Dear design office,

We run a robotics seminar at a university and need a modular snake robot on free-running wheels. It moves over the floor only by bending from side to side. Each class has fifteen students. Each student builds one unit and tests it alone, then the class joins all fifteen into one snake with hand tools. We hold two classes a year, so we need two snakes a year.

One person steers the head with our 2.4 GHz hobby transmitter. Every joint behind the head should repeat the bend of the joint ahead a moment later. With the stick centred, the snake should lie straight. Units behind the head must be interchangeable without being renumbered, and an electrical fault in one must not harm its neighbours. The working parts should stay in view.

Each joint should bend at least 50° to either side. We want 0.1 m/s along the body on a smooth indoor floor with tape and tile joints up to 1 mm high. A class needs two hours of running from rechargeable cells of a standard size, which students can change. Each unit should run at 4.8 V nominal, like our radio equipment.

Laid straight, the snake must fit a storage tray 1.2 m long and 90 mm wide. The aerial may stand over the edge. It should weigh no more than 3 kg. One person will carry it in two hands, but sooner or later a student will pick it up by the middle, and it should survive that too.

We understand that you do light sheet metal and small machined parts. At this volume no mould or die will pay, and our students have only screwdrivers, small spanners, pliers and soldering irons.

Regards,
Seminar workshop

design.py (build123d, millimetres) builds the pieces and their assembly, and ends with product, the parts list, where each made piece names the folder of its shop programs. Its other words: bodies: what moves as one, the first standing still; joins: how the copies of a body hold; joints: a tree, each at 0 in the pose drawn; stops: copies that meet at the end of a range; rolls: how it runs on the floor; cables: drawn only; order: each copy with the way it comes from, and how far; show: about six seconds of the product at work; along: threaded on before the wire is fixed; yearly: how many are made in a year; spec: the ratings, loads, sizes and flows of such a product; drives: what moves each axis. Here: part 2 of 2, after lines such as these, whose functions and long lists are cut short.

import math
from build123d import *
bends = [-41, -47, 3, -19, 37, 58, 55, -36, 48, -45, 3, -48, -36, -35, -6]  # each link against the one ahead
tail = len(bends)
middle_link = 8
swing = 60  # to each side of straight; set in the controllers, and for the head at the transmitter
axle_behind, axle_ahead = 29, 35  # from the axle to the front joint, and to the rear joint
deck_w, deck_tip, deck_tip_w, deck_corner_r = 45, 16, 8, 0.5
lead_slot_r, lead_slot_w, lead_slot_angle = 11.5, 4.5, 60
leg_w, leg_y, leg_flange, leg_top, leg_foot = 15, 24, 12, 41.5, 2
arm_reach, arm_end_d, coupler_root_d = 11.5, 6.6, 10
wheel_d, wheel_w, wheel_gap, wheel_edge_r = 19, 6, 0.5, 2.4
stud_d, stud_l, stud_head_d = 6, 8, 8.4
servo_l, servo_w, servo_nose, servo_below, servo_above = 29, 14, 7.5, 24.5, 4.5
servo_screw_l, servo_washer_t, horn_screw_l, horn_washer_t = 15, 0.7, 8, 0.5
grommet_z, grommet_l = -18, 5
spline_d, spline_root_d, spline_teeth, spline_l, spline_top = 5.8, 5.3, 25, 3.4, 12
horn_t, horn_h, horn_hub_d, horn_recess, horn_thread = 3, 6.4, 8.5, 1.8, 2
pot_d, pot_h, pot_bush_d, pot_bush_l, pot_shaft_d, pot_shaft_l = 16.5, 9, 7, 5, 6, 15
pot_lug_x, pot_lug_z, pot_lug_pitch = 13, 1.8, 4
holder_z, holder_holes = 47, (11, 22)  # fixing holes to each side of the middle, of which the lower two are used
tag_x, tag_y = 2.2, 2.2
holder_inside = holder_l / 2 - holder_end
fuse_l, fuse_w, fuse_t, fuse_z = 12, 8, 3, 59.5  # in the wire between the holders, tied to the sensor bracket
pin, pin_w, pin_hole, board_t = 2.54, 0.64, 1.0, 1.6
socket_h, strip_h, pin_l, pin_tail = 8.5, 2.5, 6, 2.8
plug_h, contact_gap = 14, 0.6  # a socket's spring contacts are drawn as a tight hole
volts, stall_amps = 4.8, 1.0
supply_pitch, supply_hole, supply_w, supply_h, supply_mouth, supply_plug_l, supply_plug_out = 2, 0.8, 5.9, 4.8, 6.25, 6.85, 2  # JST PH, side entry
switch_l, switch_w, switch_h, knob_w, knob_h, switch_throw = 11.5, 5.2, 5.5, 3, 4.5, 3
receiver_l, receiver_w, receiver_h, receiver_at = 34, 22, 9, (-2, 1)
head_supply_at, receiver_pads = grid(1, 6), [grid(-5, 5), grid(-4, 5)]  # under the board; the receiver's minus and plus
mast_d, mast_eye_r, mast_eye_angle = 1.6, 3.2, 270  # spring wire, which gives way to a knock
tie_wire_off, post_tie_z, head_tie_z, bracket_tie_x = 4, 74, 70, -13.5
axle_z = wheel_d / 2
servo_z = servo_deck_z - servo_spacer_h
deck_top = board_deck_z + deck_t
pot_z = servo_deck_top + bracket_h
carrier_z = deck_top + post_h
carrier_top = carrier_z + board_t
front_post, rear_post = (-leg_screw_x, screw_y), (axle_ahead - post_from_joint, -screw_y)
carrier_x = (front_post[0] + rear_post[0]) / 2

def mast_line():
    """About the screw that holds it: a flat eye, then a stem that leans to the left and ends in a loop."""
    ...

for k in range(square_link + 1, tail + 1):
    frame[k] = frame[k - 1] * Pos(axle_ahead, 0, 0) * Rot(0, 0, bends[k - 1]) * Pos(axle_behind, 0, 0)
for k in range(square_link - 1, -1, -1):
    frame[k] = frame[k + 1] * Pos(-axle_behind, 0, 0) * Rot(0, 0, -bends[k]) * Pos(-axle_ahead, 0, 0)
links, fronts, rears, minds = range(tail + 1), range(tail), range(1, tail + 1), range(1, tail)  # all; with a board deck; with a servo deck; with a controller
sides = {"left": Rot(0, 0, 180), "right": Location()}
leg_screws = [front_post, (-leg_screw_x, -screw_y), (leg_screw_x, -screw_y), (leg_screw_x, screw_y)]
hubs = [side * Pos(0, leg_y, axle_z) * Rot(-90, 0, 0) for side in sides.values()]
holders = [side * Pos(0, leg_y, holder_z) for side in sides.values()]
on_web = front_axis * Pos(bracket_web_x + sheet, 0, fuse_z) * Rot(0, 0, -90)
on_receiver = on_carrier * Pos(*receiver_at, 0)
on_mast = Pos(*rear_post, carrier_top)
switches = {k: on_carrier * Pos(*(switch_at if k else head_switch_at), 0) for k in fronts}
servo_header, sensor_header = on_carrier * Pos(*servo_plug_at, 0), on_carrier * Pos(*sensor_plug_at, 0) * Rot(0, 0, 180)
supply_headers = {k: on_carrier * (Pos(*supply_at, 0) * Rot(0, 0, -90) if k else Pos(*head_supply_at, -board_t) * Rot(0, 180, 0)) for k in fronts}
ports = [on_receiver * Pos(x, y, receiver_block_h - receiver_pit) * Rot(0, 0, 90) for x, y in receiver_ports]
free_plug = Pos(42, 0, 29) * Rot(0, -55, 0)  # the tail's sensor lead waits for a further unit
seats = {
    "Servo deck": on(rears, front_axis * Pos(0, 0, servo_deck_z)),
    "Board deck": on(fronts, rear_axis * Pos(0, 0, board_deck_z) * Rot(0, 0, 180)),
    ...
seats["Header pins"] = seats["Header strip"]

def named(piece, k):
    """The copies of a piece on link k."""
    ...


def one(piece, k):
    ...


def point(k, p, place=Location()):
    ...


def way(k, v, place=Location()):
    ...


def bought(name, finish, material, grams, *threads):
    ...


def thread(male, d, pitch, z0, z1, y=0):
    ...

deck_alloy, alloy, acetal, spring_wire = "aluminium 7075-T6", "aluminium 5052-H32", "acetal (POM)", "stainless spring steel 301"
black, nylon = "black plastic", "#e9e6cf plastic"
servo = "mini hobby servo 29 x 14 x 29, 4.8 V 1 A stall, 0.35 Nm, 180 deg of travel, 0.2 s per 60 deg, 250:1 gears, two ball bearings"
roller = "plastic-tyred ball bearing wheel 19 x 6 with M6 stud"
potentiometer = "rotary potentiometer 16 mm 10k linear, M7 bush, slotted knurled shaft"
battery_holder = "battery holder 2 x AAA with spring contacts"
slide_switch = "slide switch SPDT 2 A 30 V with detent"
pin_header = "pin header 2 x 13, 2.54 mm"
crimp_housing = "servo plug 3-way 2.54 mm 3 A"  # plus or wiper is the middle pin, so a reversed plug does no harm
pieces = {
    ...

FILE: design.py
    "Servo output": bought(servo, "brass", "brass", 3, thread(False, 2, 0.4, spline_top, spline_top - 7)),
    "Servo horn": bought("two-armed servo horn with centring boss, red anodised, 25-tooth spline, tapped M2", "#d02a18 paint", "aluminium", 2.5,
                         *[thread(False, horn_thread, 0.4, 0, -horn_t, y) for y in (-arm_reach, arm_reach)]),
    "Horn screw": bought("pan head screw M2 x 8 with captive spring washer", "zinc steel", "steel", 0.3, thread(True, horn_thread, 0.4, 0, horn_washer_t - horn_screw_l)),
    "Servo screw": bought("pan head screw M3 x 15 with captive spring washer", "zinc steel", "steel", 1.1, thread(True, 3, 0.5, 0, servo_washer_t - servo_screw_l)),
    "Servo nut": bought("square nut DIN 562 M3", "zinc steel", "steel", 0.35, thread(False, 3, 0.5, 0, 1.8)),
    "Leg nut": bought("hexagon nut M3 with captive conical washer", "zinc steel", "steel", 0.5, thread(False, 3, 0.5, 0, 2.9)),
    "Coupler sleeve": bought("spacer sleeve 2.1 x 3.5 x 2.5", "brass", "brass", 0.13),
    "Potentiometer": bought(potentiometer, "#c2bd7a zinc steel", "steel", 4.5, thread(True, pot_bush_d, 0.75, 0, -pot_bush_l)),
    "Pot shaft": bought(potentiometer, "aluminium", "aluminium", 1.2),
    "Pot nut": bought("potentiometer nut M7 x 0.75", "zinc steel", "steel", 0.7, thread(False, pot_bush_d, 0.75, 0, 2)),
    "Wheel": bought(roller, "#f2f1e6 plastic", acetal, 1.8),
    "Wheel stud": bought(roller, "zinc steel", "steel", 4.5, thread(True, stud_d, 1, 0, -stud_l)),
    "Cell holder": bought(battery_holder, black, "PP", 3.8),
    "Plus terminal": bought(battery_holder, "nickel", "steel", 0.2),
    "Minus terminal": bought(battery_holder, "nickel", "steel", 0.4),
    "Cell bridge": bought(battery_holder, "nickel", "steel", 0.6),
    "Cell": {"bought": "CELL AAA", "finish": "#f3efe6 plastic", "grams": 12},  # NiMH, 1.2 V, 750 mAh
    "Fuse": bought("resettable fuse (PTC) 16 V, holds 0.5 A, trips at 0.9 A, in shrink sleeve", black, "PVC", 0.4),
    "Socket": bought("pin socket 2 x 13, 2.54 mm", black, "PBT-GF30", 1.8),
    "Header strip": bought(pin_header, black, "PBT-GF30", 0.5),
    "Header pins": bought(pin_header, "tin", "brass", 1),
    "Servo header": bought("pin header 1 x 3, 2.54 mm", black, "PBT-GF30", 0.2),
    "Sensor header": bought("pin header 1 x 3, 2.54 mm, green", "#2f9a40 plastic", "PBT-GF30", 0.2),
    "Supply header": bought("header JST PH 2-way, side entry, 2 A", black, "PA6", 0.2),
    "Cell plug": bought("plug JST PH 2-way, 2 A, with crimped leads", black, "PA6", 0.1),
    "Trimmer": bought("trimmer 10k linear, 7 mm, side adjust", "#2a62b0 plastic", "PBT-GF30", 0.5),
    "Servo plug": bought(f"{crimp_housing}, black", black, "PA6", 0.4),
    "Sensor plug": bought(f"{crimp_housing}, natural", "#dcd6a8 plastic", "PA6", 0.4),
    "Supply plug": bought(f"{crimp_housing}, red", "#d8281a plastic", "PA6", 0.4),
    "Switch": bought(slide_switch, "brass", "steel", 0.8),
    "Switch slider": bought(slide_switch, black, "PA6", 0.1),
    "Lamp": bought("LED 5 mm RGB, diffused, common cathode on leg 2 (R K G B), 20 mA", "#e6e8de plastic", "epoxy", 0.3),
    "Bulk capacitor": bought("electrolytic capacitor 470 uF 6.3 V", "#22282c plastic", "aluminium", 0.6),
    "Bypass capacitor": bought("ceramic capacitor 100 nF 50 V", "#2a8fb0 plastic", "ceramic", 0.1),
    "Receiver": bought("radio control receiver 2.4 GHz, 3 channels, 4.8 V 30 mA", "#262626 plastic", "ABS", 6),
    "Post tie": bought("cable tie 2.5 x 80", nylon, "PA6", 0.2),
    "Bracket tie": bought("cable tie 2.5 x 100", nylon, "PA6", 0.2),
    "Fuse tie": bought("cable tie 2.5 x 80", nylon, "PA6", 0.2),
    "Receiver tie": bought("cable tie 2.5 x 150", nylon, "PA6", 0.3),
    "Head washer": bought("spacer washer 4.7 x 7 x 1.5", "brass", "brass", 0.27),  # stands in for the servo deck that the head lacks
    "Tail washer": bought("spacer washer 4.7 x 7 x 1.5", "brass", "brass", 0.27),  # and for the board deck that the tail lacks
    "Key pin": bought("slotted spring pin 1 x 8, ISO 8752", "blackened steel", "spring steel", 0.03),
    "Wheel nut": {"bought": "ISO4032 M6", "finish": "brass"},
    **{piece: {"bought": size, "finish": "zinc steel"} for piece, size in {
        "Head screw": "ISO7045 M3x14", "Leg screw": "ISO7045 M3x16", "Front post screw": "ISO7045 M3x20",
        "Rear post screw": "ISO7045 M3x8", "Board screw": "ISO7045 M3x8", "Mast washer": "ISO7089 M3", "Mast screw": "ISO7045 M3x10",
        # These go in with thread locker, which is not drawn
        "Centre screw": "ISO7045 M2x6", "Holder screw": "ISO7045 M2x4", "Holder nut": "ISO4035 M2", "Bracket screw": "ISO7045 M2x4", "Bracket nut": "ISO4035 M2"}.items()},
}

# ---- Bodies and joints. The tree starts at the middle link; a joint's value is its change of bend.
bodies = {f"link {k}": [c for piece in seats if piece not in ("Wheel", "Switch slider") for c in named(piece, k)] for k in sorted(links, key=lambda k: k != middle_link)}
joints, drives, stops = [], [], []
for k in sorted(rears, key=lambda k: abs(k - middle_link - 0.5)):
    inner, outer, sense = (k - 1, k, 1) if k > middle_link else (k, k - 1, -1)
    joints.append({"name": f"joint {k}", "type": "hinge", "on": f"link {inner}", "moves": f"link {outer}", "at": point(k, (-axle_behind, 0, servo_z + servo_above)),
                   "axis": [0, 0, sense], "range": [-swing - bends[k - 1], swing - bends[k - 1]]})
    drives.append({"joint": f"joint {k}", "by": [one("Servo case", k), one("Servo output", k - 1)], "rated": 0.18, "peak": 0.35, "speed": 300})
for k in links:
    for side, wheel, hub in zip(sides, named("Wheel", k), hubs):
        bodies[f"{side} wheel {k}"] = [wheel]
        joints.append({"name": f"{side} wheel {k}", "type": "hinge", "on": f"link {k}", "moves": f"{side} wheel {k}",
                       "at": point(k, (0, 0, wheel_gap + wheel_w / 2), hub), "axis": way(k, (0, -1, 0))})
for k in fronts:
    pair = [one("Switch slider", k), one("Switch", k)]
    bodies[f"switch {k}"] = pair[:1]
    joints.append({"name": f"switch {k}", "type": "slide", "on": f"link {k}", "moves": f"switch {k}", "at": point(k, (0, 0, switch_h), switches[k]),
                   "axis": way(k, (0, -1, 0)), "range": [0, switch_throw], "holds_by": pair})
    stops += [{"joint": f"switch {k}", "at": end, "between": pair} for end in (0, switch_throw)]

# Plugs and headers are held by spring contacts and pull off by hand
soldered = ("Socket", "Switch", "Lamp", "Bulk capacitor", "Bypass capacitor", "Supply header", "Servo header", "Sensor header")
joins = [[one("Switch", 0), "Head board-1", "solder"], [one("Supply header", 0), "Head board-1", "solder"], ["Receiver tie-1", "Receiver-1", "tie"], ["Receiver tie-1", "Head board-1", "tie"],
         ["Supply plug-1", "Receiver-1", "press"], [one("Servo plug", 0), "Receiver-1", "press"], [one("Post tie", 0), one("Post", 0), "tie"]]
joins += [[spacer, one("Board deck", 0), "press"] for spacer in named("Spacer", 0)]
for k in rears:
    joins += [[part, one("Coupler", k - 1), "press"] for piece in ("Pot shaft", "Key pin", "Coupler sleeve") for part in named(piece, k - 1)]
    joins += [[one(strap, k), one(piece, k), "tie"] for strap, piece in (("Bracket tie", "Sensor bracket"), ("Fuse tie", "Sensor bracket"), ("Fuse tie", "Fuse"))]
    joins += [[spacer, plate, "press"] for spacer, (_, y) in zip(named("Spacer", k), leg_screws) for plate in (one("Servo deck", k), named("Leg", k)[y > 0])]
    joins.append([one("Cell plug", k - 1), one("Supply header", k - 1), "press"])
    joins += [[cell, named("Cell holder", k)[i // 2], "snap"] for i, cell in enumerate(named("Cell", k))]
for k in minds:
    joins += [[part, one("Carrier board", k), "solder"] for piece in (*soldered, "Trimmer") for part in named(piece, k)]
    for pins, socket in zip(named("Header pins", k), named("Socket", k)):
        joins += [[pins, one("Controller board", k), "solder"], [pins, socket, "press"]]
    joins += [[one(f"{lead} plug", k), one(f"{lead} header", k), "press"] for lead in ("Servo", "Sensor")]
    joins.append([one("Post tie", k), named("Post", k)[1], "tie"])

# ---- Order of assembly
above, below = [0, 0, 1], [0, 0, -1]


def put(names, start=None, travel=None):
    return {"put": list(names), **({"from": start, "travel": travel} if start else {})}


def group(name, *steps):
    return {"group": name, "steps": list(steps)}


def unit_steps(k):
    """Unit k, from the board deck of the link ahead to the servo deck of link k. The horn goes on with the servo centred and the joint straight;
    the sensor bracket's screws are tightened last, the small one first, once the shaft sits in the coupler."""
    a, screws, nuts = k - 1, named("Servo screw", k), named("Servo nut", k)
    return [
        group(f"deck {k}", put(named("Board deck", a)), put(named("Post", a)[1:], above, 10), put(named("Rear post screw", a), below, 12)),
        group(f"coupler {k}", put(named("Coupler", a)), put(named("Coupler sleeve", a), above, 8), put(named("Key pin", a), way(a, (-1, 0, 0)), 10)),
        group(f"sensor {k}", put(named("Sensor bracket", k)), put(named("Potentiometer", k) + named("Pot shaft", a), above, 20), put(named("Pot nut", k), below, 18)),
        group(f"unit {k}",
              put(named("Servo case", k) + named("Servo output", a)), put(named("Servo spacer", k), above, 15), put(named("Servo deck", k), above, 15),
              put(screws[:1], above, 20), {"put": nuts[:1], "path": [[0, 0, -7], [12 * v for v in way(k, (-1, 0, 0))]]}, put(named("Spacer", k), above, 12),
              put(named("Servo horn", a), above, 12), put(named("Centre screw", a), above, 12),
              put([f"@deck {k}"], above, 10), put([f"@coupler {k}"], above, 35), put(named("Horn screw", a), above, 40), put([f"@sensor {k}"], above, 45),
              put(named("Bracket screw", k), above, 45), put(named("Bracket nut", k), below, 35), put(screws[1:], above, 45), put(nuts[1:], below, 25)),
    ]


def link_steps(k):
    """Builds link k. Its legs are pressed onto the spigots, where they stay while the next unit is set on and screwed down."""
    if k == 0:
        start = [put(["@unit 1"]), *[group(f"head spacer {i}", put([spacer]), put([washer], above, 5)) for i, (spacer, washer) in enumerate(zip(named("Spacer", k), named("Head washer", k)))],
                 *[put([f"@head spacer {i}"], below, 45) for i in range(len(leg_screws))], put(named("Head leg", k), below, 35), put(named("Head screw", k), above, 45)]
    else:
        start = [*[{"put": [f"@{name} leg {k}"], "path": [[0, 0, -2], [20 * v for v in way(k, (0, 1, 0), side)]]} for name, side in sides.items()],
                 put(named("Tail washer", k) or [f"@unit {k + 1}"], above, 75), put(named("Leg screw", k), above, 45)]
    post = [put(named("Post", k)[:1], above, 35), put(named("Front post screw", k), below, 62)] if k < tail else []
    return [*start, put(named("Leg nut", k), below, 42), *post]


def fuse_steps(k):
    return [put(named("Fuse", k), above, 20), {"put": named("Fuse tie", k), "in_place": "tied"}]


def leg_steps(k):
    """A holder is screwed to each leg of link k before the leg is fitted."""
    steps = []
    for i, (name, side) in enumerate(sides.items()):
        out, inside = way(k, (0, 1, 0), side), way(k, (0, -1, 0), side)
        part = lambda *kinds: [named(kind, k)[i] for kind in kinds]
        pair = lambda kind: named(kind, k)[2 * i:2 * i + 2]
        steps.append(group(f"{name} leg {k}", put(part("Leg")), put(part("Cell holder", "Plus terminal", "Minus terminal", "Cell bridge"), out, 8),
                           put(pair("Holder screw"), out, 20), put(pair("Holder nut"), inside, 14)))
    return steps


def wheel_steps(k):
    steps = []
    for wheel, stud, nut, side in zip(named("Wheel", k), named("Wheel stud", k), named("Wheel nut", k), sides.values()):
        steps += [put([wheel, stud], way(k, (0, 1, 0), side), 12), {"put": [nut], "path": [[8 * v for v in way(k, (0, -1, 0), side)], [0, 0, -20]]}]
    return steps


def board_steps(k):
    """The boards of link k, with their plugs and ties."""
    switch = put(named("Switch", k) + named("Switch slider", k), above, 12)
    ties = {"put": named("Post tie", k) + named("Bracket tie", k + 1), "in_place": "tied"}
    mouth = [6 * v for v in way(k, (1, 0, 0), supply_headers[k])]
    if k == 0:
        return [group("radio", put(["Head board-1"]), switch, put(named("Supply header", k), below, 8), put(["Receiver-1"], above, 12), {"put": ["Receiver tie-1"], "in_place": "tied"}), ties,
                put(["@radio"], above, 10), put(named("Board screw", k), above, 25), put(["Mast-1"], above, 15), put(["Mast washer-1"], above, 12),
                put(["Mast screw-1"], above, 15), put(["Supply plug-1", one("Servo plug", k)], above, 10), {"put": named("Cell plug", k), "path": [mouth, [0, 0, -3], [20 * v for v in way(k, (0, 1, 0))]]}]
    headers = [put(pair, below, 6) for pair in zip(named("Header strip", k), named("Header pins", k))]
    return [group(f"carrier {k}", put(named("Carrier board", k)), switch, put([c for piece in soldered if piece != "Switch" for c in named(piece, k)], above, 15),
                  put(named("Trimmer", k), below, 8)),
            group(f"controller {k}", put(named("Controller board", k)), *headers), ties,
            put([f"@carrier {k}"], above, 25), put(named("Board screw", k), above, 25), {"put": named("Cell plug", k), "path": [mouth, [0, 0, 18]]},
            put([f"@controller {k}"], above, 18), put(named("Servo plug", k) + named("Sensor plug", k), above, 15)]


def cell_steps(k):
    """Each cell tips in past its clips from the middle of the holder."""
    return [put([cell], way(k, (0.4 * (1 - 2 * (i % 2)), 1, 0), holders[i // 2]), 14) for i, cell in enumerate(named("Cell", k))]


order = [step for steps, which in ((unit_steps, rears), (leg_steps, rears), (link_steps, links), (wheel_steps, links), (fuse_steps, rears), (board_steps, fronts)) for k in which for step in steps(k)]
order += [put(named("Sensor plug", tail), above, 20), *[step for k in rears for step in cell_steps(k)]]

# ---- Wiring. Units share no conductor; each has these rails:
#   4.8 V from four AAA NiMH cells in series, 0.15 A as a rule and 1 A with the servo stalled. Red and black wires (0.2 mm2) lead
#     from the holders across the joint to a keyed plug on the carrier ahead, whose slide switch is the unit's stop and cuts servo and controller.
#     The fuse lies between the two holders, so it guards these wires too. It holds the servo's rated 0.5 A and opens on a lasting stall.
#   3.3 V, 15 mA, from the controller's regulator, for processor, lamp, potentiometer and trimmer.
# Servo: its driver is in its case; the three-wire lead brings 4.8 V and the pulses of timer output FTIOB. Servo 1 plugs into the receiver.
# Potentiometer: turned by the unit's own joint; its three-wire lead goes to input AN5 of the unit behind. The tail's is not plugged in.
# Trimmer: on input AN4; it shifts the servo's centre by up to 25 degrees, which takes up the horn's spline step and the zero of the
#   potentiometer ahead. The joints are trimmed straight from head to tail, joint 1 at the transmitter.
# Receiver: 4.8 V from the first unit's cells, through the head's switch and the red plug. There are no brakes and no fans.
lead_d, supply_d, splice_d, aerial_d = 1.2, 1.3, 2.2, 1.1
red, white = "#c81e1e plastic", "#f0eee4 plastic"
rise, fall, aft, fore = (0, 0, 1), (0, 0, -1), (1, 0, 0), (-1, 0, 0)
flat_y, flat_x = (0, lead_d + 0.05, 0), (lead_d + 0.05, 0, 0)  # from wire to wire in a lead
tag_top = holder_z + holder_inside
plug_top = carrier_top + strip_h + plug_h - 1
port_top = ports[0].position.Z + plug_h - 1


def wire(d, finish, route):
    """route: link, place and, where it matters, direction."""
    places = [Vector(point(k, p)) for k, p, *_ in route]
    through = []
    for i, (k, _, *heading) in enumerate(route):
        chords = [(b - a).normalized() for a, b in zip(places, places[1:])][max(i - 1, 0):i + 1]
        along = way(k, heading[0]) if heading else [round(v, 4) for v in sum(chords, Vector()).normalized()]
        through.append([f"link {k}", list(places[i]), along])
    return {"d": d, "finish": finish, "through": through}


def lead(route, colours=(white, red, black)):
    """Wires side by side. route: link, middle, step from wire to wire, and perhaps direction."""
    return [wire(lead_d, colour, [(k, Vector(p) + Vector(step) * (i - 1), *heading) for k, p, step, *heading in route]) for i, colour in enumerate(colours)]


def round_joint(k, r, angle, z):
    """A place on the link ahead of joint k; the angle counts from that link's tail."""
    return k - 1, (axle_ahead + r * math.cos(math.radians(angle)), r * math.sin(math.radians(angle)), z)


def servo_lead(k):
    """From the grommet round the servo deck's tip and up through the curved slot, then by the rear post to its plug."""
    a, grommet, clear = k - 1, (-axle_behind - servo_nose - grommet_l, 0, servo_z + grommet_z), deck_tip + 3
    route = [(k, grommet, flat_y, fore), (k, (-axle_behind - clear - 0.5, 0, 24), flat_y),
             (a, (axle_ahead - clear, 0, 40), flat_y), (a, (axle_ahead - lead_slot_r, 0, deck_top - 0.5), flat_y, (0.7, 0, 1))]
    if a == 0:
        x, y, _ = ports[-1].position
        return lead([*route, (a, (24, 7, 62), (0.9, -0.9, 0)), (a, (17, 22, 74), flat_x), (a, (10, 26, 86), flat_x), (a, (5, 21, 98), flat_x),
                     (a, (x + 1, y + 4.5, port_top + 4.5), (1.8, 0, 0), (-0.2, -1, 0)), (a, (x, y, port_top), (pin, 0, 0), fall)])
    x, y, _ = servo_header.position
    return lead([*route, (a, (27, -6, 59), (0.8, 1, 0)), (a, (31, -12.5, 66), (1.2, 0.4, 0)), (a, (rear_post[0], rear_post[1] + tie_wire_off, post_tie_z), flat_x, rise),
                 (a, (36.5, -13, 78.8), (0.3, 1.2, -0.4), (1, 0.15, 0.25)), (a, (41, -11, 86), flat_y), (a, (41.5, -7.5, 96), flat_y), (a, (x + 4.5, y - 0.5, plug_top + 4.5), (0, 1.8, 0), fore), (a, (x, y, plug_top), (0, pin, 0), fall)])


def sensor_lead(k):
    """From the potentiometer's lugs through the bracket's tie, and round the carrier's front edge to its plug."""
    z = pot_z + pot_lug_z
    route = [(k, (pot_lug_x - axle_behind, 0, z), (0, pot_lug_pitch, 0), aft), (k, (bracket_tie_x + 1.5, 0, z), (0, pot_lug_pitch - 0.3, 0), aft)]
    if k == tail:
        end = (free_plug * Pos(0, 0, plug_h - 1)).position
        return lead([*route, (k, (-1.5, 0, 65), (0, 1.6, 0)), (k, (9, 0, 52), flat_y), (k, (23, 0, 45), flat_y), (k, tuple(end), (0, pin, 0), tuple(free_plug.position - end))])
    x, y, _ = sensor_header.position
    return lead([*route, (k, (-7.5, 1, z + 4.5), (0, 2.6, 0), rise), (k, (-10.5, 2.5, 80), (0, 1.6, 0)), (k, (-13, 4.5, 88), flat_y), (k, (-12.5, 7, 97), flat_y),
                 (k, (x - 4.5, y - 0.5, plug_top + 4.5), (0, 1.8, 0), aft), (k, (x, y, plug_top), (0, pin, 0), fall)])


def tag(k, x_side, y_side, heading):
    return k, (x_side * tag_x, y_side * (leg_y + tag_y), tag_top), heading


def slack_loop(k, i):
    """Hangs deeper as joint k shuts to the left, so that wire i reaches at full swing to the right."""
    opened = (bends[k - 1] + swing) / (2 * swing)
    shut, wide = [(24.5, -91, 58), (24.5, -106, 46), (25.5, -121, 57)], [(26, -8, 62), (26, -45, 57), (25, -80, 61)]  # radius, angle, height
    places = [[p + (q - p) * opened for p, q in zip(*pair)] for pair in zip(shut, wide)]
    return [round_joint(k, r + (supply_d + splice_d) / 2 * i, angle, z) for r, angle, z in places]


def supply_wires(k):
    """The wires from each holder to the fuse, and the pair that crosses joint k and is tied to a post on the way to its plug.
    In the slack, each holder's lead is spliced to the plug's under a shrink sleeve."""
    a, (fuse_x, _, fuse_top) = k - 1, (on_web * Pos(0, fuse_t / 2, fuse_l / 2)).position
    wires = [wire(supply_d, red, [tag(k, 1, side, rise), (k, (4, side * 21.5, 77), (0.4, -side, 0)), (k, (5, side * 13, 75)), (k, (-2, side * 6.5, 70.5)), (k, (fuse_x, side * 2.5, fuse_top), fall)])
             for side in (-1, 1)]
    starts = ([tag(k, -1, 1, rise), (k, (0.5, 21.5, 77)), (k, (1.5, 12, 77)), (k, (-1, -4, 74)), (k, (-7.5, -14, 67))],
              [tag(k, -1, -1, rise), (k, (-5.5, -22.5, 77), (-0.9, 1, 0)), (k, (-9, -18.5, 71.5), fall)])
    for i, (colour, start) in enumerate(zip((red, black), starts)):
        beside = (0.5 - i) * (supply_d + 0.1)
        x, y, z = (supply_headers[a] * Pos(supply_mouth + supply_plug_out, (i - 0.5) * supply_pitch, supply_h / 2)).position
        if a:
            end = [*[(a, (rear_post[0] + beside, rear_post[1] - tie_wire_off, post_tie_z + dz), rise) for dz in (-3, 1)], (a, (28 + beside, -24.5 + beside, 80.5)),
                   (a, (19, -24.5 - beside, 85.5)), (a, (x + 2, -19 - beside, 89.5)), (a, (x, -9.5, z + 5.2), (0, 1, 0)), (a, (x, y, z), (0, 1, 0))]
        else:
            end = [(a, (20, -19 + beside, 67)), (a, (14 + beside, -3, 71)), (a, (6 + beside, 11, 63)),
                   (a, (front_post[0] + tie_wire_off, front_post[1] - beside, head_tie_z), rise), (a, (x, y, z), aft)]
        cable = wire(supply_d, colour, start + slack_loop(k, i) + end)
        splice = len(start) - i
        wires += [cable, {"d": splice_d, "finish": "black rubber", "through": cable["through"][splice:splice + 2]}]
    return wires


def receiver_wires():
    """The red plug's pair, over the board's front edge and through the post's tie; and the aerial, wound up the mast."""
    x, y, _ = ports[0].position
    wires = []
    for i, colour in enumerate((black, red)):
        pin_x, beside, (pad_x, pad_y) = x + (1 - i) * pin, (i - 0.5) * (supply_d + 0.1), receiver_pads[i]
        wires.append(wire(supply_d, colour, [
            (0, (pin_x, y, port_top), rise), (0, (pin_x - 4, y + 2.5, port_top + 4.5), (-1.5, 1, 0)), (0, (-8 - i, 7.5 - beside, 98)), (0, (-10.5, 15.5 - beside, 82)),
            (0, (front_post[0] - tie_wire_off, front_post[1] - beside, head_tie_z), fall), (0, (-5, 11.5 + beside, 63)), (0, (carrier_x + pad_x, 11.5, 70)), (0, (carrier_x + pad_x, pad_y, carrier_z), rise)]))
    stem, gap = on_mast * mast_line(), (mast_d + aerial_d) / 2 + 0.35
    turns = []
    for run in range(34, 125, 10):
        at, along = stem.position_at(run / stem.length), stem.tangent_at(run / stem.length)
        turns.append((0, tuple(at + Vector(-gap, 0, 0).rotate(Axis((0, 0, 0), along), 4 * (124 - run)))))
    back = on_receiver.position + (receiver_l / 2, 3, 5)
    foot = [(0, tuple(back), aft), (0, (36, -3, 89)), (0, (38.5, -15, 89)), (0, (33, -23, 89)), (0, (26.5, -19.5, 92))]
    tip = Vector(turns[-1][1]) + (0, -9, 18)
    return [*wires, wire(aerial_d, "#5c6058 plastic", foot + turns), wire(aerial_d / 2, white, [turns[-1], (0, tuple(tip))])]


cables = [cable for k in rears for cable in (*servo_lead(k), *sensor_lead(k), *supply_wires(k))] + receiver_wires()

wave_swing, wave_links, wave_steps = 32, 8, 12


def wave(step):
    angles = {f"joint {k}": round(wave_swing * math.sin(2 * math.pi * (step - k) / wave_links) - bends[k - 1], 1) for k in rears}
    run = step * (axle_behind + axle_ahead)
    return {**angles, "roll": run, **{f"{side} wheel {k}": round(math.degrees(run / axle_z)) for k in links if k != middle_link for side in sides}}


show = [{"move": wave(0), "seconds": 1.2}, *[{"move": wave(step), "seconds": 0.4, "steady": True} for step in range(1, wave_steps + 1)]]

product = {
    "name": "Modular wheeled snake robot",
    "yearly": 2,
    "pieces": pieces,
    "bodies": bodies,
    "joins": joins,
    "joints": joints,
    "stops": stops,
    "drives": drives,
    "cables": cables,
    "order": order,
    "rolls": {"along": way(middle_link, fore), "wheels": [[f"{side} wheel {middle_link}", wheel] for side, wheel in zip(sides, named("Wheel", middle_link))]},  # all 32 wheels roll, each pair its own way
    "show": show,
    "spec": {"grams": 2300, "volts": volts},
}
